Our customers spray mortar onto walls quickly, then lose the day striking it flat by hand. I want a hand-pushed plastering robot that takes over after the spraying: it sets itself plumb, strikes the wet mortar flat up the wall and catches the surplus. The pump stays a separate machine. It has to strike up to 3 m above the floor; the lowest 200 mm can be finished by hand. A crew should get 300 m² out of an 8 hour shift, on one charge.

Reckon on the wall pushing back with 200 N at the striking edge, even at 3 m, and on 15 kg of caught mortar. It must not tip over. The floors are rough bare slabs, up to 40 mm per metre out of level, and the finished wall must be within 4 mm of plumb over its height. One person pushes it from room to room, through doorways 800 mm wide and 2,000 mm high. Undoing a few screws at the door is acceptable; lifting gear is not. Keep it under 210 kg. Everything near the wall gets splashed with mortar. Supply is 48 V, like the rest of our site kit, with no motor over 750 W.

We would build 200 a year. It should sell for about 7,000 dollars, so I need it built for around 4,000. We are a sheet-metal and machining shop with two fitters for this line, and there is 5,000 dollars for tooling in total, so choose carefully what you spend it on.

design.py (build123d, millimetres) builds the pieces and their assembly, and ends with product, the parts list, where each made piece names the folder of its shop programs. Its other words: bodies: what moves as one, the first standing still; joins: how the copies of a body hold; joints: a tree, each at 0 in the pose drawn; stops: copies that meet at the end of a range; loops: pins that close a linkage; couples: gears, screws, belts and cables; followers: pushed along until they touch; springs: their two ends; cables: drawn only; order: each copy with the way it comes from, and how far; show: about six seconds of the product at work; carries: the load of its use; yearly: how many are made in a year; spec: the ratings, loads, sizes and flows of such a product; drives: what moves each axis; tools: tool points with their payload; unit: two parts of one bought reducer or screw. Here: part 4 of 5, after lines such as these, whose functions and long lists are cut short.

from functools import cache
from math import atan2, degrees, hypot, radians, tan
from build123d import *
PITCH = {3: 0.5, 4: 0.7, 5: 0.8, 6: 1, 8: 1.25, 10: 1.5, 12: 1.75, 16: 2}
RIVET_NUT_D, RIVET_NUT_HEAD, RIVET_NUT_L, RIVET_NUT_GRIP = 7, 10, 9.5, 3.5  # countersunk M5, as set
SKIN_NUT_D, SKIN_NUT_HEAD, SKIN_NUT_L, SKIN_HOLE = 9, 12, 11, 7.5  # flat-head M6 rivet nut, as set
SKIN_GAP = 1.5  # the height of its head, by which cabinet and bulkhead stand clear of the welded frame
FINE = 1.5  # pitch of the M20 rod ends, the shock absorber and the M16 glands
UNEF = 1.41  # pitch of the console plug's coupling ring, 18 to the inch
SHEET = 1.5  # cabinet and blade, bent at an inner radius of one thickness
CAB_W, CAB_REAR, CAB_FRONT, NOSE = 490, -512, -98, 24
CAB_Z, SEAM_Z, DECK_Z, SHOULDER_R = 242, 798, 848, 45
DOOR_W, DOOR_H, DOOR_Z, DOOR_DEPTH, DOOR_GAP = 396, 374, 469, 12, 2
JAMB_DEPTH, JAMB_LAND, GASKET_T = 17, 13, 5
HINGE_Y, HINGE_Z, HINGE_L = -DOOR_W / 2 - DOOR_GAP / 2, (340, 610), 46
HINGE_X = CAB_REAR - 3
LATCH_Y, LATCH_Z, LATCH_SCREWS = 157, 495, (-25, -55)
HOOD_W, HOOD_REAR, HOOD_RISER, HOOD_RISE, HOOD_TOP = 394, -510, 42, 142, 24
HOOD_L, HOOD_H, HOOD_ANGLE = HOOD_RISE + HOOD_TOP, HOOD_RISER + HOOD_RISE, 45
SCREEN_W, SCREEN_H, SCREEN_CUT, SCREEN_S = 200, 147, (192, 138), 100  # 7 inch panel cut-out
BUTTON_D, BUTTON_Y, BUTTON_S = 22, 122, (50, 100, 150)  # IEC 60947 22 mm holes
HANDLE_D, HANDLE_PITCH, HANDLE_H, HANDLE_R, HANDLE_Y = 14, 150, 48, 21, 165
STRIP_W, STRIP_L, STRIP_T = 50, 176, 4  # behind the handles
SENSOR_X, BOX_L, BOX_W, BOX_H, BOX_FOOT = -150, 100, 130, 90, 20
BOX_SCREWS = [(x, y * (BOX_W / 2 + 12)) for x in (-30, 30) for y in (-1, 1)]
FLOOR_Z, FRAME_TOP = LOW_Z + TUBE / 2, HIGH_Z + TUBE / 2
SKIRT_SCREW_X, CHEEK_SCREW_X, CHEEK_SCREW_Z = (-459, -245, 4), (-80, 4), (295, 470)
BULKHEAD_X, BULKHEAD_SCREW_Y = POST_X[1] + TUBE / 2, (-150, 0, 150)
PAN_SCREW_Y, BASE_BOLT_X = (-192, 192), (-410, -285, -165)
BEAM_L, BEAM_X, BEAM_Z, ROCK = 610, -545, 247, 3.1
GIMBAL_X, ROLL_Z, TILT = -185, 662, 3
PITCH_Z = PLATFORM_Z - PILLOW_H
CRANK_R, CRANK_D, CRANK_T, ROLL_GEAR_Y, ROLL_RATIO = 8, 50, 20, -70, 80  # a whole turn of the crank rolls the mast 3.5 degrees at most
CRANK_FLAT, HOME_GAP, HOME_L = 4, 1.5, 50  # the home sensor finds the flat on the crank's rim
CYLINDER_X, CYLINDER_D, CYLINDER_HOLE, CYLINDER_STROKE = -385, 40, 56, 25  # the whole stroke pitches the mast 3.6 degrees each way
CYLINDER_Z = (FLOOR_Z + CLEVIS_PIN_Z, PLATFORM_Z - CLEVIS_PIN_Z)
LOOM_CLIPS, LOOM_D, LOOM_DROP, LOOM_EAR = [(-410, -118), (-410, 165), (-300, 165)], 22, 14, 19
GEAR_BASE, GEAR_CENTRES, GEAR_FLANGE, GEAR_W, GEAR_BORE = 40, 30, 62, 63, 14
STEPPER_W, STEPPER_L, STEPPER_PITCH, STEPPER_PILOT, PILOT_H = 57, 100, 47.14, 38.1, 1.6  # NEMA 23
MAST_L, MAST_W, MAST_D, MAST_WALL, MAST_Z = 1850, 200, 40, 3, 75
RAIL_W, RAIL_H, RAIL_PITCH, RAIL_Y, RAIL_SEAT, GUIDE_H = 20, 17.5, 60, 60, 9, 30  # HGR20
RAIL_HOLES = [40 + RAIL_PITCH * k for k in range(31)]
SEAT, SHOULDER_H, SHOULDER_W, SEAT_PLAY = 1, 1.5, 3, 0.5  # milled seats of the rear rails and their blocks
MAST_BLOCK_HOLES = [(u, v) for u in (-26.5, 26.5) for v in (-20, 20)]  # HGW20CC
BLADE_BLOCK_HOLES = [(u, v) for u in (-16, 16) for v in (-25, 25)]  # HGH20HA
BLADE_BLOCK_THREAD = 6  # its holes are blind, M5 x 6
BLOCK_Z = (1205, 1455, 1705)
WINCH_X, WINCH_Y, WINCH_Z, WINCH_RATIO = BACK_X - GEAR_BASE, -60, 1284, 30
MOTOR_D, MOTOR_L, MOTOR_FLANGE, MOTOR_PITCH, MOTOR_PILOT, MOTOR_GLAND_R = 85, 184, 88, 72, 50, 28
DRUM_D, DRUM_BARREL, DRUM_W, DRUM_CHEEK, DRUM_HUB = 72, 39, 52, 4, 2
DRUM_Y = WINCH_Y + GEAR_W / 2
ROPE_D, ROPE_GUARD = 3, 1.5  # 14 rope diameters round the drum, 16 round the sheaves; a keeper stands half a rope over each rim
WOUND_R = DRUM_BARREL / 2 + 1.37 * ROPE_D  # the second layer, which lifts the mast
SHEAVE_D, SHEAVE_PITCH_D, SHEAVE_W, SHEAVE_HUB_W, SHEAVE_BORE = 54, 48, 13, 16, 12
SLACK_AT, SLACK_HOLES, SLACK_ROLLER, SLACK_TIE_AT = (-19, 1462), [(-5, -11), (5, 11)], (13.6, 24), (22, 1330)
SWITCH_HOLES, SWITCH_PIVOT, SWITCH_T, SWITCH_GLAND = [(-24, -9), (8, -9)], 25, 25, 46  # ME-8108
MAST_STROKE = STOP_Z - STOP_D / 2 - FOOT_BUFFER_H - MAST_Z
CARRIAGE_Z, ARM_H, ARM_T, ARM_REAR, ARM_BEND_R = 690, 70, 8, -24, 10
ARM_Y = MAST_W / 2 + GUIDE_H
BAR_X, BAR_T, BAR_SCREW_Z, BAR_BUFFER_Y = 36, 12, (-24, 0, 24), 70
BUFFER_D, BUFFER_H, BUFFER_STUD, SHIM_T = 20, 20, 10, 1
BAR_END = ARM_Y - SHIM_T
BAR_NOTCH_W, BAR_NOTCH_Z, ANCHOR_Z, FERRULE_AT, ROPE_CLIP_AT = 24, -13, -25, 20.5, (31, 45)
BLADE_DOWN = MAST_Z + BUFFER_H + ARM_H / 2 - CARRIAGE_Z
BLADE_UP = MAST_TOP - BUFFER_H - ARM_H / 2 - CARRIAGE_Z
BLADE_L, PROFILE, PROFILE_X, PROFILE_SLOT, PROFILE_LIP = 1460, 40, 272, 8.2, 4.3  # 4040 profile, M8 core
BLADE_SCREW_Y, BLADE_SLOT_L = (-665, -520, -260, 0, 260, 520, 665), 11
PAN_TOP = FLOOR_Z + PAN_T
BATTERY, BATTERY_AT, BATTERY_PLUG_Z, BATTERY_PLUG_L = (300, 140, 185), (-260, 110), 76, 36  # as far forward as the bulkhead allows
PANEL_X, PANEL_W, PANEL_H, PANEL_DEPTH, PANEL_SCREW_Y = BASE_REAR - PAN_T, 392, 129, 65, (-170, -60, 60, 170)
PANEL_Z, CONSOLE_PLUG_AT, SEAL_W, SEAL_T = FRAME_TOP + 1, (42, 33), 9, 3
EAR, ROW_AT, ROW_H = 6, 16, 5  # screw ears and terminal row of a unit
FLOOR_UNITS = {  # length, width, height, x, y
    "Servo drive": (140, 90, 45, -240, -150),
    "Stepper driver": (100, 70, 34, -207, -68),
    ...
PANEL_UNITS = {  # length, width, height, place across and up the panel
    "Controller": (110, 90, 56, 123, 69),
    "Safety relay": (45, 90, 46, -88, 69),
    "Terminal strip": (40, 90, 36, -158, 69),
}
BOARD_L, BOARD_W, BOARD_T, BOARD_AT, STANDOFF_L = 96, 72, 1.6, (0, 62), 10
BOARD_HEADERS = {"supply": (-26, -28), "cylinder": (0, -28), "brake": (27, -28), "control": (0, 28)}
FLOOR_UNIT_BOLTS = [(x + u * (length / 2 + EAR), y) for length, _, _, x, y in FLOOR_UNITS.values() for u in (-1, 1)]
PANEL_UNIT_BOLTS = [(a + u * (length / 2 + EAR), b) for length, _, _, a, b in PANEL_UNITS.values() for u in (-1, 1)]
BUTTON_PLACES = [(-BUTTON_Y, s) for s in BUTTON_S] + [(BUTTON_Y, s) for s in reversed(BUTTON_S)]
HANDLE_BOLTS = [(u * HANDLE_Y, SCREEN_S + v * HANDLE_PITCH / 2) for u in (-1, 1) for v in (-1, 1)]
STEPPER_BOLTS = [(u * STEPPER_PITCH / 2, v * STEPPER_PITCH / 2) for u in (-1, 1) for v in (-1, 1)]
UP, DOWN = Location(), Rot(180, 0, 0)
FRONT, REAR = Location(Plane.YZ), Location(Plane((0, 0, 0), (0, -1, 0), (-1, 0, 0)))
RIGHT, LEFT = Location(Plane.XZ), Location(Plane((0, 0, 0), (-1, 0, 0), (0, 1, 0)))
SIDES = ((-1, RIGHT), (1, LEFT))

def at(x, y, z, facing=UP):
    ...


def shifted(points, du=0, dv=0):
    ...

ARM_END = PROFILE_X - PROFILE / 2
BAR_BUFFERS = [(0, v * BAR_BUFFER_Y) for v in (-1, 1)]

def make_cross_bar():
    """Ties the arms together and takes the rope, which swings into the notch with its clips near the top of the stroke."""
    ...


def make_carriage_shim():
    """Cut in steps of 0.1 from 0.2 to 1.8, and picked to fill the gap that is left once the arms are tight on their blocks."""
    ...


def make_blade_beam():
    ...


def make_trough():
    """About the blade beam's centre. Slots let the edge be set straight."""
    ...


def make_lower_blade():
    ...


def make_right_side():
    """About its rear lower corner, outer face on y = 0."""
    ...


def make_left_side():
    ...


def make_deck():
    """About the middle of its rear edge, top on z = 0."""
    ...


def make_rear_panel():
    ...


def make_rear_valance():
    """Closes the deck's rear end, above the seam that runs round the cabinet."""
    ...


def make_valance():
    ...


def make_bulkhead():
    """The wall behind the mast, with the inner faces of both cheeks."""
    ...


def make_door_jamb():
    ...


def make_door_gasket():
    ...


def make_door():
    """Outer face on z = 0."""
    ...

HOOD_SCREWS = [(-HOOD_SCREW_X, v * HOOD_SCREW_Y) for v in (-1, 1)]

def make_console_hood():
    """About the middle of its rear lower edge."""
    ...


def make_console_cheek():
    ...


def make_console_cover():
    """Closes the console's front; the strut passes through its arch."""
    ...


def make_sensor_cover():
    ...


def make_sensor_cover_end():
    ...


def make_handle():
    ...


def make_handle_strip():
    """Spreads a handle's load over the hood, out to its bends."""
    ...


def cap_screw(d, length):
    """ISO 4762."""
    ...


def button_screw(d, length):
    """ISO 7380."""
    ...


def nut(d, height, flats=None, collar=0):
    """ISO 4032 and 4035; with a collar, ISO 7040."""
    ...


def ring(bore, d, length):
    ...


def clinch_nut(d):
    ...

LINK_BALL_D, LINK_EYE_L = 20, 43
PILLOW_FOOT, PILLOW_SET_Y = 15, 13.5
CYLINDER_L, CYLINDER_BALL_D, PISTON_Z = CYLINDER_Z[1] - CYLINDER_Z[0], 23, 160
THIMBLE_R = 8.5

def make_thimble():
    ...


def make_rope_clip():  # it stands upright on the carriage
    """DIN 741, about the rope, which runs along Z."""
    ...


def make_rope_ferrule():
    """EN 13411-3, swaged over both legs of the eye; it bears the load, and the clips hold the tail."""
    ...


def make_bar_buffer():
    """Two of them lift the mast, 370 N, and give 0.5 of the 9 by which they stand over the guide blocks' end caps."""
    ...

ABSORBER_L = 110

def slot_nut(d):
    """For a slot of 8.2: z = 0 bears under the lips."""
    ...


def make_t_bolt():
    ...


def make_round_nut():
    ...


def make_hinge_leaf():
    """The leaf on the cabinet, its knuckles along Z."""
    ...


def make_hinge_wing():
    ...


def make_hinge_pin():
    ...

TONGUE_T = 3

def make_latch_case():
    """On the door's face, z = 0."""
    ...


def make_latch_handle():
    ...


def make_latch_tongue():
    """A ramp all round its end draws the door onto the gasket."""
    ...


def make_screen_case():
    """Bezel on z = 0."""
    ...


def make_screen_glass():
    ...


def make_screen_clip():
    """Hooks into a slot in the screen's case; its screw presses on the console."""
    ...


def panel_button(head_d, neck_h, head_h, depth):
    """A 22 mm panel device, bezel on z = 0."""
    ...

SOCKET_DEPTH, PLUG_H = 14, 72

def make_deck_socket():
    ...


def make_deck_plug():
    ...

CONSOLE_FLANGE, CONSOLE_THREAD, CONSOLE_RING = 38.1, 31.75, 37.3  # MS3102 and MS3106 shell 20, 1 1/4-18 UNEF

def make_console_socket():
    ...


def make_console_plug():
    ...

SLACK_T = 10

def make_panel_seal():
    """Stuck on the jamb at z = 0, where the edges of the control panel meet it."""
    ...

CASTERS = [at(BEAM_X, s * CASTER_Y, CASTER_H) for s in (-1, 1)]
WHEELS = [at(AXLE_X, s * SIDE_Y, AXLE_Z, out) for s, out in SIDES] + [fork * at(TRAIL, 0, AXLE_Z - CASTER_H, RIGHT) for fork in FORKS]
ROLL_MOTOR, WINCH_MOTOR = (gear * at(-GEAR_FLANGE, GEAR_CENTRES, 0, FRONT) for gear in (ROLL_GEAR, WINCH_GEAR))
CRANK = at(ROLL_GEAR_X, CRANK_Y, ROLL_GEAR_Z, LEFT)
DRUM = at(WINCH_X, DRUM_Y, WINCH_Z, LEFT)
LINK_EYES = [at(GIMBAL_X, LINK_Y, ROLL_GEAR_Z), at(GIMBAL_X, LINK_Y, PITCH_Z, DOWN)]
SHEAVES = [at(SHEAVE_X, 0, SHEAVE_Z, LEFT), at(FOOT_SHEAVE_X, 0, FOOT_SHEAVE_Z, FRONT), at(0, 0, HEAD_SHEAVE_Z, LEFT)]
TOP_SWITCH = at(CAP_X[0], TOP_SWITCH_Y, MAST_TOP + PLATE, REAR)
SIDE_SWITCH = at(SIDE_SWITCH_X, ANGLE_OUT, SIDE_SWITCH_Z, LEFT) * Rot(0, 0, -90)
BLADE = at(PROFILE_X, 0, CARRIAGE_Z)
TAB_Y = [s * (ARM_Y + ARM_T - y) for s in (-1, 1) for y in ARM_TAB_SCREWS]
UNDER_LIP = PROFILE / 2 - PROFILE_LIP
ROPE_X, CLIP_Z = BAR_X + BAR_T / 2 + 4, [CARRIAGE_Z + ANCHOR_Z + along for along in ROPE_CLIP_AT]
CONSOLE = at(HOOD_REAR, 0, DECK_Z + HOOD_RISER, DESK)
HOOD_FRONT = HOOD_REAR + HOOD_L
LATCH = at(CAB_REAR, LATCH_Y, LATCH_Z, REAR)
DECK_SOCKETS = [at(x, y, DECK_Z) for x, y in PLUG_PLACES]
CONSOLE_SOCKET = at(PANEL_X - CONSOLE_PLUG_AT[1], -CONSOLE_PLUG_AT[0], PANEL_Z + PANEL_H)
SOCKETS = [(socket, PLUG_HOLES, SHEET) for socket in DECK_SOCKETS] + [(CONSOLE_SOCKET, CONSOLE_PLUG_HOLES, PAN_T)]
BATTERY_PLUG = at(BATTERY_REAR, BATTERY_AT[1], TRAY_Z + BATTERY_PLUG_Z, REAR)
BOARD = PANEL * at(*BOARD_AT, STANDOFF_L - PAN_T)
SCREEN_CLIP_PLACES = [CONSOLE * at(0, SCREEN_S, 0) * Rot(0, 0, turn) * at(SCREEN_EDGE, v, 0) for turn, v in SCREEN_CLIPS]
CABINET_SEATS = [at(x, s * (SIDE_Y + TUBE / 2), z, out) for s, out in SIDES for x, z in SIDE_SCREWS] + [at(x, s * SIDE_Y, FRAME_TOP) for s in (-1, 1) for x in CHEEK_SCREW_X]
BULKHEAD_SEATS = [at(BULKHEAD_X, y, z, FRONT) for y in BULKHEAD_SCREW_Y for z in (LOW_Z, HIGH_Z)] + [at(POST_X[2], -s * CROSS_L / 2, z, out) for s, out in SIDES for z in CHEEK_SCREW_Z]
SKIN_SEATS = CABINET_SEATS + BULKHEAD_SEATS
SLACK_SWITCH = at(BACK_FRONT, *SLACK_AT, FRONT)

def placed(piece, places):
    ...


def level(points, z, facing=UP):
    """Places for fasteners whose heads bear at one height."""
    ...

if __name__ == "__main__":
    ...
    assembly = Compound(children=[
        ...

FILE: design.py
        *placed(button_screw(5, 12), [at(x, s * (ARM_Y + ARM_T), CARRIAGE_Z + z, out) for s, out in SIDES for x, z in BLADE_BLOCK_HOLES]),  # Arm screw
        at(BAR_X, 0, CARRIAGE_Z) * make_cross_bar(),  # Cross bar-1
        *placed(make_carriage_shim(), [at(BAR_X, s * BAR_END, CARRIAGE_Z, out) for s, out in SIDES]),  # Carriage shim
        *placed(button_screw(5, 20), [at(BAR_X, s * (ARM_Y + ARM_T), CARRIAGE_Z + z, out) for s, out in SIDES for z in BAR_SCREW_Z]),  # Bar screw
        *placed(make_bar_buffer(), [at(BAR_X, y, CARRIAGE_Z + s * ARM_H / 2, out) for s, out in ((-1, DOWN), (1, UP)) for _, y in BAR_BUFFERS]),  # Carriage buffer
        at(BAR_X + BAR_T / 2, 0, CARRIAGE_Z + ANCHOR_Z, FRONT) * make_thimble(),  # Thimble-1
        at(BAR_X + BAR_T / 2 + 7, 0, CARRIAGE_Z + ANCHOR_Z, FRONT) * cap_screw(8, 20),  # Anchor screw-1
        *placed(make_rope_clip(), [at(ROPE_X, 0, z) for z in CLIP_Z]),  # Rope clip
        at(ROPE_X, 0, CARRIAGE_Z + ANCHOR_Z + FERRULE_AT) * make_rope_ferrule(),  # Rope ferrule-1
        BLADE * LEFT * make_blade_beam(),  # Blade beam-1
        *placed(slot_nut(8), [BLADE * at(-UNDER_LIP, y, 0) * Rot(0, -90, 0) for y in TAB_Y]),  # Beam slot nut
        *placed(ring(8.4, 16, 1.6), [at(ARM_END - ARM_T, y, CARRIAGE_Z, REAR) for y in TAB_Y]),  # Tab washer
        *placed(cap_screw(8, 20), [at(ARM_END - ARM_T - 1.6, y, CARRIAGE_Z, REAR) for y in TAB_Y]),  # Tab screw
        BLADE * make_trough(),  # Trough-1
        *placed(make_t_bolt(), [BLADE * at(0, y, UNDER_LIP) for y in BLADE_SCREW_Y]),  # T-bolt
        *placed(make_round_nut(), [BLADE * at(0, y, PROFILE / 2 + SHEET) for y in BLADE_SCREW_Y]),  # Trough nut
        BLADE * make_lower_blade(),  # Lower blade-1
        *placed(slot_nut(6), [BLADE * at(0, y, -UNDER_LIP, DOWN) for y in BLADE_SCREW_Y]),  # Blade slot nut
        *placed(button_screw(6, 12), [BLADE * at(0, y, -PROFILE / 2 - SHEET, DOWN) for y in BLADE_SCREW_Y]),  # Blade screw

        at(CAB_REAR, -CAB_W / 2, CAB_Z) * make_right_side(),  # Right side-1
        at(CAB_REAR, CAB_W / 2, CAB_Z) * make_left_side(),  # Left side-1
        at(CAB_REAR, 0, DECK_Z) * make_deck(),  # Deck-1
        at(CAB_REAR, 0, CAB_Z) * make_rear_panel(),  # Rear panel-1
        at(CAB_REAR, 0, SEAM_Z) * make_rear_valance(),  # Rear valance-1
        at(CAB_FRONT, 0, SEAM_Z) * make_valance(),  # Valance-1
        *placed(button_screw(6, 16), [seat * at(0, 0, SKIN_GAP + SHEET) for seat in CABINET_SEATS]),  # Cabinet screw
        at(BULKHEAD_X + SKIN_GAP, 0, CAB_Z) * make_bulkhead(),  # Bulkhead-1
        *placed(button_screw(6, 16), [seat * at(0, 0, SKIN_GAP + SHEET) for seat in BULKHEAD_SEATS]),  # Bulkhead screw
        at(CAB_REAR + JAMB_DEPTH, 0, DOOR_Z, REAR) * make_door_jamb(),  # Door jamb-1
        at(CAB_REAR + JAMB_DEPTH - SHEET, 0, DOOR_Z, REAR) * make_door_gasket(),  # Door gasket-1
        at(CAB_REAR + JAMB_DEPTH, 0, PANEL_Z, REAR) * make_panel_seal(),  # Panel seal-1
        at(CAB_REAR, 0, DOOR_Z, FRONT) * make_door(),  # Door-1
        *placed(make_hinge_leaf(), [at(HINGE_X, HINGE_Y, z) for z in HINGE_Z]),  # Hinge leaf
        *placed(make_hinge_wing(), [at(HINGE_X, HINGE_Y, z) for z in HINGE_Z]),  # Hinge wing
        *placed(make_hinge_pin(), [at(HINGE_X, HINGE_Y, z) for z in HINGE_Z]),  # Hinge pin
        LATCH * make_latch_case(),  # Latch case-1
        LATCH * make_latch_handle(),  # Latch handle-1
        LATCH * at(0, 0, -JAMB_DEPTH) * make_latch_tongue(),  # Latch tongue-1
        *placed(button_screw(4, 6), [LATCH * at(0, v, -SHEET, DOWN) for v in LATCH_SCREWS] + [LATCH * at(0, 0, -JAMB_DEPTH - TONGUE_T, DOWN)]),  # Latch screw
        at(HOOD_REAR, 0, DECK_Z) * make_console_hood(),  # Console hood-1
        *placed(make_console_cheek(), [at(HOOD_REAR, s * (HOOD_W - SHEET) / 2, DECK_Z) for s in (-1, 1)]),  # Console cheek
        at(HOOD_FRONT, 0, DECK_Z) * make_console_cover(),  # Console cover-1
        at(SENSOR_X, 0, DECK_Z) * make_sensor_cover(),  # Sensor cover-1
        *placed(make_sensor_cover_end(), [at(SENSOR_X + s * (BOX_L - SHEET) / 2, 0, DECK_Z) for s in (-1, 1)]),  # Sensor cover end
        *placed(clinch_nut(4), level(shifted(HOOD_SCREWS, HOOD_FRONT), DECK_Z + HOOD_H - 2 * SHEET, DOWN) + level(shifted(BOX_SCREWS, SENSOR_X), DECK_Z - SHEET, DOWN)),  # Clinch nut
        *placed(button_screw(4, 8), level(shifted(HOOD_SCREWS, HOOD_FRONT), DECK_Z + HOOD_H) + level(shifted(BOX_SCREWS, SENSOR_X), DECK_Z + SHEET)),  # Cover screw
        *placed(make_handle(), [CONSOLE * at(s * HANDLE_Y, SCREEN_S, 0) for s in (-1, 1)]),  # Handle
        *placed(make_handle_strip(), [CONSOLE * at(s * HANDLE_Y, SCREEN_S, -SHEET - STRIP_T) for s in (-1, 1)]),  # Handle strip
        *placed(button_screw(6, 16), [CONSOLE * place for place in level(HANDLE_BOLTS, -SHEET - STRIP_T, DOWN)]),  # Handle screw
        CONSOLE * at(0, SCREEN_S, 0) * make_screen_case(),  # Touch screen-1
        CONSOLE * at(0, SCREEN_S, 0) * make_screen_glass(),  # Screen glass-1

        *placed(make_screen_clip(), SCREEN_CLIP_PLACES),  # Screen clip
        *placed(cap_screw(4, 20), [clip * at(6, 0, -SHEET - 20, DOWN) for clip in SCREEN_CLIP_PLACES]),  # Screen screw
        *placed(panel_button(26, 3, 5, 32), [CONSOLE * place for place in level(BUTTON_PLACES[:4], 0)]),  # Push button
        CONSOLE * at(*BUTTON_PLACES[4], 0) * panel_button(33, 12, 10, 36),  # Emergency stop button-1
        CONSOLE * at(*BUTTON_PLACES[5], 0) * panel_button(20, 0.5, 7, 30),  # Pilot lamp-1
        *placed(nut(BUTTON_D, 4, 27), [CONSOLE * place * Rot(0, 0, 30) for place in level(BUTTON_PLACES, -SHEET, DOWN)]),  # Panel nut
        *placed(make_deck_socket(), DECK_SOCKETS),  # Deck socket
        CONSOLE_SOCKET * make_console_socket(),  # Console socket-1
        *placed(button_screw(3, 10), [socket * place for socket, pattern, _ in SOCKETS for place in level(pattern, 3)]),  # Socket screw
        *placed(nut(3, 2.4), [socket * place for socket, pattern, wall in SOCKETS for place in level(pattern, -wall, DOWN)]),  # Socket nut
        *placed(make_deck_plug(), DECK_SOCKETS),  # Deck plug
        CONSOLE_SOCKET * make_console_plug(),  # Console plug-1
    ])


# The product

YELLOW, BLACK, BRIGHT, ALU, STAINLESS = "#f5a623 paint", "black paint", "zinc steel", "aluminium", "stainless steel"
S235, S355, C45, DC01, GALVANISED = "mild steel S235", "structural steel S355", "steel C45", "steel DC01", "galvanised steel DX51D"
AL6061, AL6063, SS304, CRMO = "aluminium 6061-T6", "aluminium 6063-T6", "stainless steel 304", "alloy steel 42CrMo4"
PX, MX, PY, MY, PZ, MZ = [1, 0, 0], [-1, 0, 0], [0, 1, 0], [0, -1, 0], [0, 0, 1], [0, 0, -1]


def made(material, finish, *names):
    return {name: {"folder": name.lower().replace(" ", "_"), "material": material, "finish": finish} for name in names}


def standard(size, finish, *names):
    return {name: {"bought": size, "finish": finish} for name in names}


def unit(what, material, finish, grams, *threads):
    return {"bought": what, "material": material, "finish": finish, "grams": grams, **({"threads": list(threads)} if threads else {})}


def thread(d, start, end, male=False, pitch=None):
    return {"male": male, "d": d, "pitch": pitch or PITCH[d], "from": list(start), "to": list(end)}


def each(name, last=1, first=1):
    return [f"{name}-{k}" for k in range(first, last + 1)]


def one(*names):
    return [name if name[0] == "@" or name[-1].isdigit() else f"{name}-1" for name in names]


def put(copies, way=None, travel=30, **more):
    copies = one(copies) if isinstance(copies, str) else one(*copies)
    return {"put": copies, **({"from": list(way), "travel": travel} if way else {}), **more}


def group(name, *steps):
    return {"group": name, "steps": list(steps)}


def spot(place, *point):
    return [round(v, 3) for v in (place * Pos(point or (0, 0, 0))).position]


def way(place, sign=1):
    return [round(sign * v, 5) for v in Plane(place).z_dir]


def hinge(name, on, moves, place, **more):
    return {"name": name, "type": "hinge", "on": on, "moves": moves, "at": spot(place), "axis": way(place), **more}


def joined(kind, first, *others):
    return [[*one(first, other), kind] for other in others]


WHEEL = "polyurethane wheel 200 x 48 with roller bearing and sleeve, 400 kg"
CASTER = "swivel caster 200 with total brake, 400 kg"
MAST_GUIDE, BLADE_GUIDE = "HGW20CC profile rail block", "HGH20HA profile rail block"
WINCH_REDUCER, ROLL_REDUCER = f"NMRV030 worm gearbox reducer {WINCH_RATIO}:1", f"NMRV030 self-locking worm gearbox reducer {ROLL_RATIO}:1"
WINCH_SERVO = "DC servo motor 48 V 750 W, 2.4 N m at 3000 rpm, with encoder and 1.3 N m spring brake"
STEPPER = "NEMA 23 closed-loop stepper motor 48 V 2.2 N m with encoder"
CYLINDER = f"electric cylinder 24 V 60 W 3000 N, stroke {CYLINDER_STROKE}, self-locking lead screw with anti-backlash nut, end switches, Hall encoder, preloaded spherical eyes"
SWITCH = "ME-8108 roller lever limit switch, 24 V 5 A"
PILLOW, ROD_END, SHEAVE = "UCP204 pillow block ball bearing", "SI10 rod end", "wire rope sheave 54 with sealed ball bearing"
SCREEN, HINGE, CAM_LATCH = "7 inch touch screen 24 V 6 W", "weld-on loose-pin butt hinge 46 x 34", "swing-handle cam latch with detent"
BUTTON_THREAD = thread(BUTTON_D, (0, 0, 0), (0, 0, -14), True, 1)

PIECES = {
    **made(S235, BLACK, "Bottom rail", "Top rail", "Post", "Cheek post", "Front tube", "Cylinder tube", "Pivot tube", "Fork plate", "Rear beam"),
    **made(S235, BLACK, "Crush sleeve", "Strut", "Absorber rest", "Right arm", "Left arm", "Cross bar"),
    **made(S355, BLACK, "Stub axle", "Beam boss"),
    **made(S235, BRIGHT, "Switch angle", "Handle strip"),
    **made(C45, BRIGHT, "Sheave axle", "Strut sleeve", "Pitch sleeve", "Foot fork", "Drum"),
    **made(C45, "blackened steel", "Roll pin", "Clevis pin", "Mast stop"),
    **made(CRMO, "blackened steel", "Roll crank", "Drum shaft"),
    **made("hardened shaft steel", "steel", "Pitch shaft", "Head axle", "Strut pin"),
    **made(AL6061, ALU, "Base plate", "Gimbal stand", "Gimbal hub", "Clevis", "Platform", "Mast shoe", "Back plate", "Cap plate", "Foot plate"),
    **made(AL6063, ALU, "Mast", "Blade beam"),
    **made(SS304, STAINLESS, "Trough", "Lower blade", "Handle", "Nut bar", "Carriage shim"),
    **made(DC01, YELLOW, "Right side", "Left side", "Deck", "Rear panel", "Rear valance", "Valance", "Bulkhead", "Door jamb", "Door"),
    **made(DC01, YELLOW, "Console hood", "Console cheek", "Console cover", "Sensor cover", "Sensor cover end"),
    **made(GALVANISED, BRIGHT, "Floor pan", "Battery tray", "Battery clamp", "Control panel"),
    **made("PC", "clear", "Curtain"),
    **made("foam", "black rubber", "Door gasket"),
    **made("FR4", "green plastic", "Relay board"),

    # Screws that go into metal and clamp metal are set with medium-strength thread lock; none is used on the curtain or the screen.
    **standard("ISO4762 M3x16", "blackened steel", "Slack switch screw"),
    **standard("ISO4762 M4x20", "blackened steel", "Head clamp screw", "Screen screw"),
    **standard("ISO4762 M4x25", "blackened steel", "Mast switch screw"),
    **standard("ISO4762 M4x30", "blackened steel", "Ceiling switch screw"),
    **standard("ISO4762 M5x12", "blackened steel", "Roll motor screw"),
    **standard("ISO4762 M5x16", "blackened steel", "Sheave screw", "Head support screw"),
    **standard("ISO4762 M5x20", "blackened steel", "Rail screw"),
    **standard("ISO4762 M5x25", "blackened steel", "Support clamp screw"),
    **standard("ISO4762 M5x30", BRIGHT, "Winch motor screw"),
    **standard("ISO4762 M6x12", "blackened steel", "End screw"),
    **standard("ISO4762 M6x20", "blackened steel", "Block screw", "Foot fork screw"),
    **standard("ISO4762 M6x25", "blackened steel", "Support screw", "Reducer screw"),
    **standard("ISO4762 M6x30", "blackened steel", "Stop screw"),
    **standard("ISO4762 M8x20", BRIGHT, "Anchor screw", "Tab screw"),
    **standard("ISO4762 M8x30", "blackened steel", "Stand screw", "Clevis screw", "Back plate screw", "Mast end screw"),
    **standard("ISO4762 M8x60", "blackened steel", "Clevis bolt"),
    **standard("ISO4762 M10x25", "blackened steel", "Crank screw"),
    **standard("ISO4762 M10x30", "blackened steel", "Link screw"),
    **standard("ISO4762 M10x35", "blackened steel", "Pillow screw"),
    **standard("ISO4762 M10x40", "blackened steel", "Shoe screw"),
    **standard("ISO7380 M3x6", BRIGHT, "Board screw"),
    **standard("ISO7380 M3x10", BRIGHT, "Socket screw"),
    **standard("ISO7380 M4x6", BRIGHT, "Latch screw"),
    **standard("ISO7380 M4x8", BRIGHT, "Unit screw", "Cover screw"),
    **standard("ISO7380 M4x10", BRIGHT, "Tie screw", "Loom screw"),
    **standard("ISO7380 M5x10", BRIGHT, "Curtain screw", "Tray screw"),
    **standard("ISO7380 M5x12", BRIGHT, "Pan screw"),
    **standard("ISO7380 M5x12", "blackened steel", "Arm screw"),
    **standard("ISO7380 M5x20", "blackened steel", "Bar screw"),
    **standard("ISO7380 M6x12", STAINLESS, "Panel screw", "Blade screw"),
    **standard("ISO7380 M6x16", STAINLESS, "Handle screw", "Cabinet screw", "Bulkhead screw"),
    **standard("ISO7380 M6x20", "blackened steel", "Bracket screw"),
    **standard("ISO4017 M6x16", BRIGHT, "Winch bolt"),
    **standard("ISO4017 M8x70", BRIGHT, "Base bolt"),
    **standard("ISO4017 M12x80", BRIGHT, "Front axle bolt"),
    **standard("ISO4017 M12x90", BRIGHT, "Axle bolt"),
    **standard("ISO4017 M16x30", "blackened steel", "Beam bolt"),
    **standard("ISO4026 M5x10", "blackened steel", "Rope screw"),
    **standard("ISO4026 M6x6", "blackened steel", "Insert set screw"),
    **standard("ISO4026 M8x10", "blackened steel", "Gimbal set screw"),
    **standard("ISO4032 M3", BRIGHT, "Socket nut"),
    **standard("ISO4032 M5", BRIGHT, "Winch motor nut"),
    **standard("ISO4032 M6", BRIGHT, "Reducer nut"),
    **standard("ISO4035 M10", BRIGHT, "Link nut"),
    **standard("ISO4035 M12", BRIGHT, "Front axle nut"),
    **standard("ISO4035 M12x1", BRIGHT, "Home nut"),
    **standard("ISO4035 M20x1.5", "blackened steel", "Strut nut", "Absorber nut"),
    **standard("ISO7040 M8", BRIGHT, "Frame nut"),
    **standard("ISO7040 M12", BRIGHT, "Axle nut"),
    **standard("ISO7089 M8", BRIGHT, "Tab washer"),
    **standard("ISO7089 M10", BRIGHT, "Platform washer", "Link washer"),
    **standard("ISO7089 M16", "blackened steel", "Beam washer"),
    **standard("DIN6799 9", "blackened steel", "Pin clip"),
    **standard("ISO2338 12x26", "steel", "Foot pin"),
    **standard("CLINCH M4", BRIGHT, "Clinch nut", "Unit nut", "Switch nut"),
    **standard("CLINCH M5", BRIGHT, "Clamp nut"),
    **standard("STANDOFF M3x10", BRIGHT, "Standoff"),
    **standard("STANDOFF M5x14", BRIGHT, "Tray post"),
    **standard("GLAND M16", "black plastic", "Cable gland"),
    **standard("ROD M10x70", BRIGHT, "Link rod"),
    **standard("FOOT 16x6", "black rubber", "Foot buffer"),

    "Tube plug": unit("ribbed tube plug 40 x 40", "HDPE", "black plastic", 6),
    "Rivet nut": unit("countersunk rivet nut M5", "steel", BRIGHT, 1.5, thread(5, (0, 0, -RIVET_NUT_GRIP), (0, 0, -RIVET_NUT_L))),
    "Spacer nut": unit("flat-head rivet nut M6", "steel", BRIGHT, 3, thread(6, (0, 0, -RIVET_NUT_GRIP), (0, 0, -SKIN_NUT_L))),
    "Battery screw": unit("DIN 464 knurled thumb screw M5 x 10", "steel", BRIGHT, 15, thread(5, (0, 0, 0), (0, 0, -10), True)),
    "Bush": unit("flanged bronze bush 22 x 25 x 20", "bronze", "bronze", 26),
    "Key": unit("DIN 6885 A parallel key 5 x 5 x 28", "steel", "steel", 5),
    "End washer": unit("DIN 9021 washer 6.4 x 18", "steel", BRIGHT, 3),
    "Caster plate": unit(CASTER, "mild steel S235", BLACK, 600),
    "Caster fork": unit(CASTER, "mild steel S235", BLACK, 1200),
    "Wheel centre": unit(WHEEL, "PP", "#b9bdc2 plastic", 950),
    "Tyre": unit(WHEEL, "polyurethane", "#8e2430 plastic", 550),
    "Wheel sleeve": unit(WHEEL, "steel", BRIGHT, 80),
    "Guide rail": unit("HGR20 profile rail, 1850 long, hardened and ground", "bearing steel", "steel", 4090),
    "Mast block": unit(MAST_GUIDE, "bearing steel", "blackened steel", 380, *[thread(6, (GUIDE_H, u, v), (GUIDE_H - 10, u, v)) for u, v in MAST_BLOCK_HOLES]),
    "Mast wiper": unit(MAST_GUIDE, "acetal", "#1fa366 plastic", 10),
    "Carriage block": unit(BLADE_GUIDE, "bearing steel", "blackened steel", 370, *[thread(5, (GUIDE_H, u, v), (GUIDE_H - BLADE_BLOCK_THREAD, u, v)) for u, v in BLADE_BLOCK_HOLES]),
    "Carriage wiper": unit(BLADE_GUIDE, "acetal", "#1fa366 plastic", 10),
    "Pillow block": unit(PILLOW, "cast iron", "dark grey paint", 500),
    "Pillow insert": unit(PILLOW, "bearing steel", "steel", 150, thread(6, (0, PILLOW_SET_Y, -16), (0, PILLOW_SET_Y, -10))),
    "Cylinder barrel": unit(CYLINDER, "aluminium", "grey paint", 2100),
    "Cylinder rod": unit(CYLINDER, "stainless steel", "chrome", 600),
    "Cylinder ball": unit(CYLINDER, "bearing steel", "steel", 30),
    "Link eye": unit(ROD_END, "steel", BRIGHT, 60, thread(10, (0, 0, LINK_EYE_L), (0, 0, LINK_EYE_L - 22))),
    "Link ball": unit(ROD_END, "bearing steel", "steel", 18),
    "Roll reducer case": unit(ROLL_REDUCER, "aluminium", ALU, 700, *[thread(5, (-GEAR_FLANGE, GEAR_CENTRES + u, v), (9 - GEAR_FLANGE, GEAR_CENTRES + u, v)) for u, v in STEPPER_BOLTS]),
    "Roll reducer seal": unit(ROLL_REDUCER, "NBR rubber", "black rubber", 8),
    "Roll worm": unit(ROLL_REDUCER, "hardened steel", "steel", 170),
    "Roll worm wheel": unit(ROLL_REDUCER, "bronze", "bronze", 330),
    "Roll motor stator": unit(STEPPER, "steel", BLACK, 900),
    "Roll motor rotor": unit(STEPPER, "steel", "steel", 450),
    "Winch reducer case": unit(WINCH_REDUCER, "aluminium", ALU, 800),
    "Winch reducer seal": unit(WINCH_REDUCER, "NBR rubber", "black rubber", 8),
    "Winch worm": unit(WINCH_REDUCER, "hardened steel", "steel", 170),
    "Winch worm wheel": unit(WINCH_REDUCER, "bronze", "blackened steel", 330),
    "Winch motor stator": unit(WINCH_SERVO, "steel", "#2e333a paint", 2900),
    "Winch motor rotor": unit(WINCH_SERVO, "steel", "steel", 1700),
    "Strut support": unit("SK20 shaft support", "aluminium", ALU, 70, thread(5, (-0.6, 0, 15), (-15, 0, 15))),
    "Head support": unit("SK12 shaft support", "aluminium", ALU, 30, thread(4, (-0.6, 0, 11), (-11, 0, 11))),
    "Strut eye": unit("SA20 rod end, M20 x 1.5", "steel", BRIGHT, 340, thread(20, (0, 0, 28), (0, 0, 78), True, FINE)),
    "Sheave": unit(SHEAVE, "steel", BRIGHT, 140),
    "Sheave race": unit(SHEAVE, "bearing steel", "steel", 20),
    "Rope turns": unit("galvanised steel wire rope 3 mm, 7 x 19, 6 kN, wound on the drum", "steel", "steel", 120),
    "Thimble": unit("round rope thimble for 3 mm rope", "steel", BRIGHT, 10),
    "Rope clip": unit("DIN 741 wire rope clip 3", "steel", BRIGHT, 10),
    "Rope ferrule": unit("EN 13411-3 swaged ferrule for 3 mm rope", "aluminium", ALU, 1),
    "Carriage buffer": unit("polyurethane buffer 20 x 20, 92 Shore A, on a steel foot with M6 stud", "polyurethane", "black rubber", 14, thread(6, (0, 0, 0), (0, 0, -BUFFER_STUD), True)),
    "Shock absorber": unit("AD2050 hydraulic shock absorber, M20 x 1.5", "steel", "blackened steel", 260, thread(20, (0, 0, 14), (0, 0, ABSORBER_L + 4), True, FINE)),
    "Beam slot nut": unit("slot nut M8 for slot 8", "steel", BRIGHT, 9, thread(8, (0, 0, 0), (0, 0, -6))),
    "Blade slot nut": unit("slot nut M6 for slot 8", "steel", BRIGHT, 10, thread(6, (0, 0, 0), (0, 0, -6))),
    "T-bolt": unit("hammer-head bolt M6 x 18 for slot 8", "steel", "blackened steel", 7, thread(6, (0, 0, 3), (0, 0, 18), True)),
    "Trough nut": unit("DIN 467 flat knurled nut M6", "stainless steel", STAINLESS, 16, thread(6, (0, 0, 0), (0, 0, 5))),
    "Hinge leaf": unit(HINGE, "mild steel S235", YELLOW, 15),
    "Hinge wing": unit(HINGE, "mild steel S235", YELLOW, 11),
    "Hinge pin": unit(HINGE, "steel", YELLOW, 3),
    "Latch case": unit(CAM_LATCH, "zinc", BLACK, 110, *[thread(4, (0, v, 0), (0, v, 6)) for v in LATCH_SCREWS]),
    "Latch handle": unit(CAM_LATCH, "zinc", BLACK, 60, thread(4, (0, 0, -JAMB_DEPTH - TONGUE_T), (0, 0, 6 - JAMB_DEPTH))),
    "Latch tongue": unit("latch cam 41", "steel", BRIGHT, 18),
    "Battery": unit("lithium iron phosphate battery 48 V 35 Ah with protection board, thermistor and handle", "steel", "#2b5fa8 plastic", 17000,
                    thread(30, (-BATTERY[0] / 2 - 2, 0, BATTERY_PLUG_Z), (-BATTERY[0] / 2 - 14, 0, BATTERY_PLUG_Z), True, FINE)),
    "Battery plug": unit("keyed two-pole battery plug 58 V 50 A", "PA6-GF30 V0", "black plastic", 70, thread(30, (0, 0, 2), (0, 0, 14), pitch=FINE)),
    "Battery pad": unit("self-adhesive EPDM foam strip 25 x 6", "foam", "black rubber", 2),
    "Panel seal": unit("self-adhesive EPDM foam strip 9 x 3", "foam", "black rubber", 3),
    "Servo drive": unit("DC servo drive 48 V 30 A with brake chopper, holding-brake output and safe torque off", "aluminium", BLACK, 650),
    "Converter": unit("DC-DC converter 48 V to 24 V 10 A", "aluminium", ALU, 450),
    "Contactor": unit("DC contactor 48 V 50 A with mirror contact, 24 V coil with suppressor", "PA6-GF30 V0", "black plastic", 400),
    "Fuse holder": unit("fuse holder with 40 A 58 V fuse", "PA6-GF30 V0", "black plastic", 90),
    "Fuse block": unit("fuse block with three separate 58 V fuses: 7.5 A, 7.5 A and 15 A", "PA6-GF30 V0", "black plastic", 80),
    "Isolator": unit("battery isolator switch 48 V 100 A", "PA6-GF30 V0", "red plastic", 180),
    "Brake resistor": unit("braking resistor 10 ohm 100 W", "aluminium", "brass", 130),
    "Charge socket": unit("keyed charging socket 58 V 40 A", "PA6-GF30 V0", "grey plastic", 25),
    "Controller": unit("programmable logic controller 24 V, 18 inputs, 14 transistor outputs with pulse and PWM, RS485", "PC-ABS V0", "#3c3f44 plastic", 380),
    "Safety relay": unit("two-channel safety relay 24 V with monitored manual reset, three 6 A contacts and a signal output", "PC-ABS V0", "#e0c020 plastic", 190),
    "Stepper driver": unit("closed-loop stepper driver 48 V 5 A", "aluminium", BLACK, 280),
    "Terminal strip": unit("terminal strip, 24 V, with four fused ways: 5 A, 2 A, 2 A and 1 A", "PA6 V0", "grey plastic", 90),
    "Inclinometer": unit("two-axis inclinometer sensor 24 V, 0.01 degree, RS485", "aluminium", BLACK, 320),
    "Home sensor": unit("M12 inductive proximity sensor 24 V, 2 mm, IP67", "brass", BRIGHT, 30, thread(12, (0, 0, 0), (0, 0, -HOME_L), True, 1)),
    "Slack rope switch": unit("sealed micro switch with roller lever, 24 V 3 A, IP67", "PBT-GF30", "black plastic", 12),
    "Touch screen": unit(SCREEN, "PC-ABS V0", "#25272b plastic", 520),
    "Screen glass": unit(SCREEN, "glass", "#9fb0c8 plastic", 80),
    "Screen clip": unit("panel mounting clip M4", "steel", BRIGHT, 5, thread(4, (6, 0, -17), (6, 0, -12))),
    "Push button": unit("22 mm metal mushroom push button 24 V", "stainless steel", STAINLESS, 45, BUTTON_THREAD),
    "Emergency stop button": unit("22 mm latching emergency stop switch, two break contacts, 24 V 5 A", "PC", "#b3202c plastic", 55, BUTTON_THREAD),
    "Pilot lamp": unit("22 mm pilot lamp 24 V 0.5 W", "PC", "#d0202a plastic", 20, BUTTON_THREAD),
    "Panel nut": unit("panel nut M22 x 1", "brass", BRIGHT, 8, thread(BUTTON_D, (0, 0, 0), (0, 0, 4), pitch=1)),
    "Deck socket": unit("MS3102 circular socket 18-1, shell 18, 10 contacts, 13 A each", "aluminium", "#45443a paint", 35, thread(24, (0, 0, 9), (0, 0, 20), True, FINE)),
    "Deck plug": unit("MS3106 keyed circular plug 18-1 with cable clamp, shell 18, 10 contacts, 13 A each", "aluminium", "#45443a paint", 70, thread(24, (0, 0, 9), (0, 0, 20), pitch=FINE)),
    "Console socket": unit("MS3102 circular socket 20-29, shell 20, 17 contacts, 13 A", "aluminium", "#45443a paint", 45, thread(CONSOLE_THREAD, (0, 0, 9), (0, 0, 20), True, UNEF)),
    "Console plug": unit("MS3106 keyed circular plug 20-29 with cable clamp, shell 20, 17 contacts, 13 A", "aluminium", "#45443a paint", 90, thread(CONSOLE_THREAD, (0, 0, 9), (0, 0, 20), pitch=UNEF)),
    "Limit switch": unit(SWITCH, "zinc", "#4f8fa8 plastic", 100),
    "Mast switch lever": unit(SWITCH, "steel", BRIGHT, 25),
    "Ceiling switch lever": unit(SWITCH, "steel", BRIGHT, 28),
    "Coiled cord": unit("coiled cord 2 x 0.5, 480 closed, 1700 stretched", "TPU", "black rubber", 190),
    "Cable tie": unit("cable tie with screw-on base", "PA6", "black plastic", 2),
    "Loom clip": unit("screw-on cable clip for a 22 mm loom", "PA6", "black plastic", 3),
    "Cylinder grommet": unit("rubber lip grommet 40 for a 56 mm hole", "rubber", "black rubber", 16),
}

RAIL_SCREWS, FLOOR_SCREWS = len(RAIL_HOLES), len(FLOOR_UNIT_BOLTS)
UNIT_NUTS = FLOOR_SCREWS + len(PANEL_UNIT_BOLTS)
SENSOR_SCREWS = each("Unit screw", UNIT_NUTS + 2, UNIT_NUTS + 1)
SPACER_NUTS = each("Spacer nut", len(SKIN_SEATS))
SPACED = [
    *[f"{rail}-{k}" for k in (1, 2) for rail in ["Bottom rail"] * len(SKIRT_SCREW_X) + ["Top rail"]], *sorted(each("Top rail", 2) * len(CHEEK_SCREW_X)),
    *each("Front tube", 2) * len(BULKHEAD_SCREW_Y), *sorted(each("Cheek post", 2) * len(CHEEK_SCREW_Z), reverse=True)]
WHEEL_NAMES = ("right front", "left front", "right rear", "left rear")


def axle(k):
    """Sleeve, bolt and nut of a wheel."""
    kind, copy = ("Front axle", k) if k <= 2 else ("Axle", k - 2)
    return one(f"Wheel sleeve-{k}", f"{kind} bolt-{copy}", f"{kind} nut-{copy}")


BODIES = {
    "chassis": one("Bottom rail"),
    "rear beam": one("Rear beam", "Beam boss") + each("Bush", 2) + each("Tube plug", 6, 5) + each("Caster plate", 2),
    "right caster": ["Caster fork-1", *axle(3)],
    "left caster": ["Caster fork-2", *axle(4)],
    **{f"{name} wheel": [f"Wheel centre-{k}", f"Tyre-{k}"] for k, name in enumerate(WHEEL_NAMES, 1)},
    "door": one("Door", "Latch case") + each("Hinge wing", 2) + each("Latch screw", 2),
    "latch": one("Latch handle", "Latch tongue", "Latch screw-3"),
    "gimbal": one("Gimbal hub", "Pitch shaft", "Gimbal set screw-3", "Link ball-2", "Link screw", "Link washer-2") + each("Pitch sleeve", 2) + each("Bush", 4, 3) + each("Pillow insert", 2) + each("Insert set screw", 2),
    "crank": one("Roll crank", "Roll worm wheel", "Key", "End washer", "End screw", "Link ball", "Crank screw", "Link washer"),
    "roll rotor": one("Roll motor rotor", "Roll worm"),
    "link": one("Link rod") + each("Link eye", 2) + each("Link nut", 2),
    "cylinder barrel": one("Cylinder barrel"),
    "cylinder rod": one("Cylinder rod"),
    "platform": [
        *one("Platform", "Clevis-2", "Clevis pin-2", "Pin clip-2", "Cylinder ball-2", "Mast shoe", "Curtain", "Inclinometer", "Back plate", "Strut"),
        *one("Winch reducer case", "Winch motor stator", "Sheave race", "Sheave axle", "Absorber rest", "Switch angle", "Limit switch", "Coiled cord", "Slack rope switch"),
        *each("Cable tie", 2), *each("Tie screw", 2), *each("Slack switch screw", 2), *one("Mast stop", "Stop screw"), *each("Winch reducer seal", 2),
        *each("Pillow block", 2), *each("Platform washer", 8), *each("Pillow screw", 4), *each("Clevis screw", 2), *each("Shoe screw", 4),
        *each("Curtain screw", 2), *SENSOR_SCREWS, *each("Back plate screw", 4), *each("Mast block", 6), *each("Mast wiper", 12),
        *each("Block screw", 24), *each("Strut support", 4), *each("Support screw", 8), *each("Support clamp screw", 4), *each("Strut pin", 2),
        *each("Strut sleeve", 4), *each("Strut eye", 2), *each("Strut nut", 2), *each("Winch bolt", 4), *each("Winch motor screw", 4),
        *each("Winch motor nut", 4), *each("Sheave screw", 2), *each("Bracket screw", 4), *each("Mast switch screw", 2), *each("Switch nut", 2)],
    "drum": one("Drum", "Drum shaft", "Winch worm wheel", "Rope turns", "Rope screw") + each("End washer", 3, 2) + each("End screw", 3, 2) + each("Key", 3, 2),
    "winch rotor": one("Winch motor rotor", "Winch worm"),
    "plate sheave": ["Sheave-1"],
    "foot sheave": ["Sheave-2"],
    "head sheave": ["Sheave-3"],
    "switch lever": one("Mast switch lever"),
    "ceiling lever": one("Ceiling switch lever"),
    "mast": [
        *one("Mast", "Foot fork", "Foot pin", "Foot plate", "Cap plate", "Head axle", "Shock absorber", "Absorber nut"),
        "Limit switch-2", *each("Nut bar", 4), *each("Guide rail", 4), *each("Rail screw", 4 * RAIL_SCREWS),
        *each("Sheave race", 3, 2), "Foot buffer-1", *each("Mast end screw", 4), *each("Head support", 2), *each("Head support screw", 4),
        *each("Head clamp screw", 2), *each("Ceiling switch screw", 2), *each("Foot fork screw", 2)],
    "carriage": [
        *one("Right arm", "Left arm", "Cross bar", "Thimble", "Anchor screw", "Rope ferrule", "Blade beam", "Trough", "Lower blade"), *each("Carriage shim", 2),
        *each("Carriage block", 2), *each("Carriage wiper", 4), *each("Arm screw", 8), *each("Bar screw", 6), *each("Carriage buffer", 4),
        *each("Rope clip", 2), *each("Beam slot nut", 4), *each("Tab washer", 4), *each("Tab screw", 4), *each("T-bolt", 7),
        *each("Trough nut", 7), *each("Blade slot nut", 7), *each("Blade screw", 7)],
}

JOINS = [
    # MIG fillets on the frame and the rear beam
    *[join for k in (1, 2) for join in (
        *joined("weld", f"Bottom rail-{k}", "Front tube-1", "Cylinder tube", "Pivot tube", f"Post-{k}", f"Post-{k + 2}", f"Cheek post-{k}", f"Fork plate-{2 * k - 1}", f"Fork plate-{2 * k}"),
        *joined("weld", f"Top rail-{k}", "Front tube-2", f"Post-{k}", f"Post-{k + 2}", f"Cheek post-{k}"))],
    *[[tube, sleeve, "weld"] for tube, sleeve in zip(each("Top rail", 2) * len(BASE_BOLT_X) + one("Cylinder tube") * 2, each("Crush sleeve", 8))],
    *joined("weld", "Pivot tube", "Stub axle"),
    *joined("weld", "Rear beam", "Beam boss", *each("Caster plate", 2)),
    # TIG seams on the cabinet, ground flush; the jamb and the hinges are tacked
    *joined("weld", "Rear panel", "Right side", "Left side", "Rear valance", "Door jamb", *each("Hinge leaf", 2)),
    *joined("weld", "Deck", "Right side", "Left side", "Valance", "Rear valance", "Console hood", *each("Console cheek", 2)),
    *joined("weld", "Console hood", *each("Console cheek", 2)),
    *joined("weld", "Sensor cover", *each("Sensor cover end", 2)),
    *joined("weld", "Door", *each("Hinge wing", 2)),
    *joined("glue", "Door jamb", "Door gasket", "Panel seal"),
    *[[tube, rivet, "crimp"] for tube, rivet in zip(SPACED, SPACER_NUTS)],
    *joined("crimp", "Cylinder tube", *each("Rivet nut", 2)),
    *joined("crimp", "Front tube", *each("Rivet nut", 4, 3)),
    *joined("press", "Base plate", "Cylinder grommet"),
    *joined("press", "Foot fork", "Foot pin"),
    *joined("glue", "Foot plate", "Foot buffer"),
    *[[tube, plug, "press"] for tube, plug in zip(one("Bottom rail-1", "Top rail-1", "Bottom rail-2", "Top rail-2", "Rear beam", "Rear beam"), each("Tube plug", 6))],
    *joined("press", "Beam boss", *each("Bush", 2)),
    *joined("press", "Gimbal hub", *each("Bush", 4, 3)),
    *joined("press", "Floor pan", *each("Unit nut", FLOOR_SCREWS)),
    *joined("press", "Switch angle", *each("Switch nut", 2)),
    *joined("press", "Battery tray", *each("Tray post", 6), *each("Clamp nut", 2)),
    *joined("glue", "Battery clamp", "Battery pad-1"),
    *joined("glue", "Front tube-2", "Battery pad-2"),
    *joined("press", "Control panel", *each("Standoff", 4), *each("Unit nut", UNIT_NUTS, FLOOR_SCREWS + 1)),
    *joined("press", "Console cover", *each("Clinch nut", 2)),
    *joined("press", "Deck", *each("Clinch nut", 6, 3)),
    *joined("clamp", "Strut pin-1", *each("Strut support", 2)),
    *joined("clamp", "Strut pin-2", *each("Strut support", 4, 3)),
    *joined("clamp", "Head axle", *each("Head support", 2)),
    *joined("linked", "Drum", "Rope turns"),
    *joined("snap", "Clevis pin-1", "Pin clip-1"),
    *joined("snap", "Clevis pin-2", "Pin clip-2"),
]

DRUM_TURN = degrees(2 / (DRUM_BARREL / 2 + ROPE_D / 2 + WOUND_R))  # degrees a millimetre of rope, between the two layers
JOINTS = [
    hinge("roll", "chassis", "gimbal", at(GIMBAL_X, 0, ROLL_Z, FRONT), range=[-TILT, TILT]),
    hinge("pitch", "gimbal", "platform", at(GIMBAL_X, 0, PITCH_Z, LEFT), range=[-TILT, TILT]),
    {"name": "mast lift", "type": "slide", "on": "platform", "moves": "mast", "at": [-MAST_D / 2 - SEAT - RAIL_H / 2, 0, BLOCK_Z[1]], "axis": PZ, "range": [0, MAST_STROKE], "after": {"blade lift": BLADE_UP}},
    {"name": "blade lift", "type": "slide", "on": "mast", "moves": "carriage", "at": [0, 0, CARRIAGE_Z], "axis": PZ, "range": [BLADE_DOWN, BLADE_UP]},
    hinge("drum", "platform", "drum", DRUM),
    hinge("winch rotor", "platform", "winch rotor", WINCH_MOTOR),
    hinge("plate sheave", "platform", "plate sheave", SHEAVES[0]),
    hinge("foot sheave", "mast", "foot sheave", SHEAVES[1]),
    hinge("head sheave", "mast", "head sheave", SHEAVES[2]),
    # This switch trips at 20 degrees, 30 under the top; from there the controller creeps by the encoder
    hinge("switch lever", "platform", "switch lever", SIDE_SWITCH * at(SWITCH_PIVOT, 0, 0, DOWN), range=[0, 80]),
    hinge("ceiling lever", "mast", "ceiling lever", TOP_SWITCH * at(SWITCH_PIVOT, 0, 0, DOWN), range=[0, 80], holds_by=one("Limit switch-2", "Ceiling switch lever")),
    hinge("crank", "chassis", "crank", CRANK, range=[-62, 62]),
    hinge("roll rotor", "chassis", "roll rotor", ROLL_MOTOR),
    {"name": "link", "type": "ball", "on": "crank", "moves": "link", "at": spot(LINK_EYES[0]), "axis": PZ},
    {"name": "cylinder eye", "type": "ball", "on": "chassis", "moves": "cylinder barrel", "at": [CYLINDER_X, 0, CYLINDER_Z[0]], "axis": PZ},
    # The cylinder's own end switches open here, 1.5 before the ends of its stroke
    {"name": "cylinder", "type": "slide", "on": "cylinder barrel", "moves": "cylinder rod", "at": [CYLINDER_X, 0, CYLINDER_Z[0] + PISTON_Z], "axis": PZ, "range": [-11, 11]},
    hinge("beam rock", "chassis", "rear beam", at(BEAM_X, 0, BEAM_Z, FRONT), range=[-ROCK, ROCK], holds_by="load"),
    hinge("right swivel", "rear beam", "right caster", CASTERS[0]),
    hinge("left swivel", "rear beam", "left caster", CASTERS[1]),
    *[hinge(f"{name} wheel", on, f"{name} wheel", place) for name, on, place in zip(WHEEL_NAMES, ("chassis", "chassis", "right caster", "left caster"), WHEELS)],
    hinge("latch", "door", "latch", LATCH, range=[0, 90], holds_by=one("Latch case", "Latch handle")),
    hinge("door", "chassis", "door", at(HINGE_X, HINGE_Y, DOOR_Z), range=[0, 170], after={"latch": 90}, holds_by="hand"),
]


def lead(d, finish, *corners):
    """A cable along straight runs, with bends of three diameters. A name sets the body that carries the corners after it."""
    body, run = "chassis", []
    for corner in corners:
        if isinstance(corner, str):
            body = corner
        else:
            run.append((body, Vector(corner)))
    legs = [b - a for (_, a), (_, b) in zip(run, run[1:])]
    through = [(*run[0], legs[0])]
    for (body, corner), before, after in zip(run[1:], legs, legs[1:]):
        back = min(3.2 * d * tan(radians(before.get_angle(after)) / 2), 0.49 * before.length, 0.49 * after.length)
        through += [(body, corner - before.normalized() * back, before), (body, corner + after.normalized() * back, after)]
    through.append((*run[-1], legs[-1]))
    return cable(d, finish, through)


def cable(d, finish, through):
    return {"d": d, "finish": finish, "through": [[body, [round(v, 2) for v in point], [round(v, 4) for v in along.normalized()]] for body, point, along in through]}


def wrap(body, place, radius, *angles):
    """Points of a rope that runs round a wheel, in the order of the angles."""
    sense = 1 if angles[-1] > angles[0] else -1
    return [(body, (place * Rot(0, 0, a) * Pos(radius, 0, 0)).position, Plane(place * Rot(0, 0, a)).y_dir * sense) for a in angles]


def terminal(name, along, z):
    """A wire rises from a terminal of a unit on the floor pan to the height z."""
    _, _, height, x, y = FLOOR_UNITS[name]
    return [(x + along, y, PAN_TOP + height), (x + along, y, z)]


def port(name, along, z):
    """A wire drops from the terminal row of a unit on the control panel to the height z."""
    _, width, height, across, up = PANEL_UNITS[name]
    x, y = PANEL_X - height + ROW_AT, -across - along
    return [(x, y, PANEL_Z + up - width / 2 - ROW_H), (x, y, z)]


def loom(clip, seat):
    """A wire passes rearward through a clip under the base plate, in one of six seats."""
    x, y = LOOM_CLIPS[clip]
    _, y, z = spot(at(x, y, FRAME_TOP - LOOM_DROP) * Rot(60 * seat, 0, 0), 0, 6.5, 0)
    return [(x + 24, y, z), (x - 24, y, z)]


def to_panel(run, name, along):
    """A run of wire goes on, level, and rises to a unit on the control panel."""
    return [*run, *back(port(name, along, run[-1][2]))]


def header(name, x, z, along=0):
    """A wire leaves a header of the relay board toward the door, as far as x, and drops to the height z."""
    start = spot(BOARD * at(along, 0, 0), *BOARD_HEADERS[name], BOARD_T)
    return [start, (x, *start[1:]), (x, start[1], z)]


def console_socket(dy, z):
    """A wire drops from the socket in the control panel's roof to the height z."""
    x, y, top = spot(CONSOLE_SOCKET, 0, dy, -SOCKET_DEPTH)
    return [(x, y, top), (x, y, z)]

def behind(place, depth, z, seat):
    """A wire leaves the back of a device on the console, drops to the height z and goes into the console's plug."""
    x, y, _ = spot(CONSOLE, *place, -depth - 12)
    plug, reach = CONSOLE_SOCKET * Rot(0, 0, 60 * seat), 4.6 if seat else 0
    return [spot(CONSOLE, *place, -depth), spot(CONSOLE, *place, -depth - 12), (x, y, z), spot(plug, reach, 0, PLUG_H + 40), spot(plug, reach, 0, PLUG_H)]


def back(run):
    return run[::-1]


RED, DARK, GREY = "red rubber", "black rubber", "grey rubber"
PLUS, MINUS = (spot(BATTERY_PLUG, s * 6, 0, BATTERY_PLUG_L) for s in (1, -1))
SOCKET_Z, PLUG_TOP = DECK_Z - SOCKET_DEPTH, DECK_Z + PLUG_H
GLAND = spot(WINCH_MOTOR, -MOTOR_GLAND_R, 0, -MOTOR_L - 5)
SIDE_GLAND = spot(SIDE_SWITCH, -SWITCH_GLAND, 0, SWITCH_T / 2)
STEPPER_END = spot(ROLL_MOTOR, 0, 0, -STEPPER_L)
ROPE_R, EYE_Z = SHEAVE_PITCH_D / 2, CARRIAGE_Z + ANCHOR_Z + FERRULE_AT - 6
SLACK_POINT = Vector(spot(SLACK_SWITCH, SLACK_ROLLER[0] + 3 + ROPE_D / 2, SLACK_ROLLER[1], SLACK_T))
ANCHOR = at(ROPE_X, 0, CARRIAGE_Z + ANCHOR_Z, FRONT)

# Supply rails
#   48 V, 35 Ah: battery plug, 40 A fuse, isolator and contactor to the servo drive (30 A peak), and the return; 6 mm2 leads
#   branches, each from a 6 mm2 lead through its own fuse in the fuse block; their returns meet at the servo drive:
#     converter, from the isolator: 7.5 A, 1.5 mm2
#     stepper driver (5 A), from the contactor: 7.5 A, 1.5 mm2
#     charging socket (58 V 10 A), from the main fuse: 15 A, 2.5 mm2; the charger is a box of its own
#   24 V, 10 A: converter to the terminal strip, 1.5 mm2; its fuses: 5 A relay board and contactor coil, through the safety relay;
#     2 A controller; 2 A console; 1 A sensors and switches, 0.5 mm2
# Drivers and inputs
#   winch motor and its encoder: servo drive, through the right deck plug; the drive has its braking resistor
#   winch brake: relay K3, through the same plug; the servo drive's brake output works K3 once the motor holds the load
#     that plug's contacts: A with B and C with D the motor, 26 A a pair; E, F the brake; G, H the encoder's 5 V and 0 V; I, J its tracks; the shell its shield
#   roll motor and its encoder: stepper driver; the home sensor under the crank: a controller input
#   pitch cylinder: K1 and K2 choose its way and a transistor pulses it, down to a twentieth of its speed; its Hall encoder passes through the board
#   inclinometer and screen: the controller's RS485 ports; three push buttons and the lamp: its inputs and an output
#   mast and ceiling switches: controller inputs, through the left deck plug; the ceiling switch by the coiled cord
#   slack rope switch: an input by the same plug; it stops the winch paying out, and gives the lift its zero when the carriage lands
#   emergency stop: two channels to the safety relay, which opens the contactor, the drive's torque enable and the relay board's supply,
#     so the brake sets, and tells the controller; it closes again only on the fourth push button, if the contactor's mirror contact is shut
CABLES = [
    # Hoist rope: drum, plate sheave, slack rope switch, foot sheave, head sheave, and round the thimble back into ferrule and clips
    cable(ROPE_D, "steel", [
        *wrap("drum", DRUM * at(0, 0, -DRUM_Y), WOUND_R + ROPE_D, 10, 20)[:1], ("platform", Vector(WINCH_X - WOUND_R + 4, 0, WINCH_Z + 44), Vector(0.18, 0, 1)),
        *wrap("platform", SHEAVES[0], ROPE_R, 10, 50, 90, 135, 180),
        ("platform", SLACK_POINT, Vector(MZ)), *wrap("mast", SHEAVES[1], ROPE_R, 180, 225, 270, 315, 360), *wrap("mast", SHEAVES[2], ROPE_R, 0, 45, 90, 135, 179),
        *[("carriage", Vector(ROPE_X, -ROPE_D / 2, z), Vector(MZ)) for z in (CLIP_Z[1] + 6, EYE_Z)],
        *wrap("carriage", ANCHOR, THIMBLE_R + ROPE_D / 2, 150, 210, 270, 330, 390), *[("carriage", Vector(ROPE_X, ROPE_D / 2, z), Vector(PZ)) for z in (EYE_Z, CLIP_Z[1] + 6)]]),

    # 48 V
    lead(6, RED, PLUS, (-470, *PLUS[1:]), (-470, -47, PLUS[2]), *back(terminal("Fuse holder", -25, PLUS[2]))),
    lead(6, RED, *terminal("Fuse holder", 25, 376), *back(terminal("Isolator", 15, 376))),
    lead(6, RED, *terminal("Isolator", -15, 400), *back(terminal("Contactor", -15, 400))),
    lead(6, RED, *terminal("Contactor", 15, 385), *back(terminal("Servo drive", 60, 385))),
    lead(6, DARK, MINUS, (-482, *MINUS[1:]), (-482, -190, MINUS[2]), (-250, -190, MINUS[2]), *back(terminal("Servo drive", 50, MINUS[2]))),
    lead(6, RED, *terminal("Isolator", -6, 364), *back(terminal("Fuse block", -20, 364))),
    lead(3, RED, *terminal("Fuse block", -12, 418), *back(terminal("Converter", 40, 418))),
    lead(3, DARK, *terminal("Servo drive", 40, 360), *back(terminal("Converter", 30, 360))),
    lead(6, RED, *terminal("Contactor", 7, 378), *back(terminal("Fuse block", -4, 378))),
    lead(3, RED, *terminal("Fuse block", 4, 410), *back(terminal("Stepper driver", 40, 410))),
    lead(3, DARK, *terminal("Servo drive", 34, 348), *back(terminal("Stepper driver", 30, 348))),
    lead(6, RED, *terminal("Fuse holder", 14, 388), *back(terminal("Fuse block", 12, 388))),
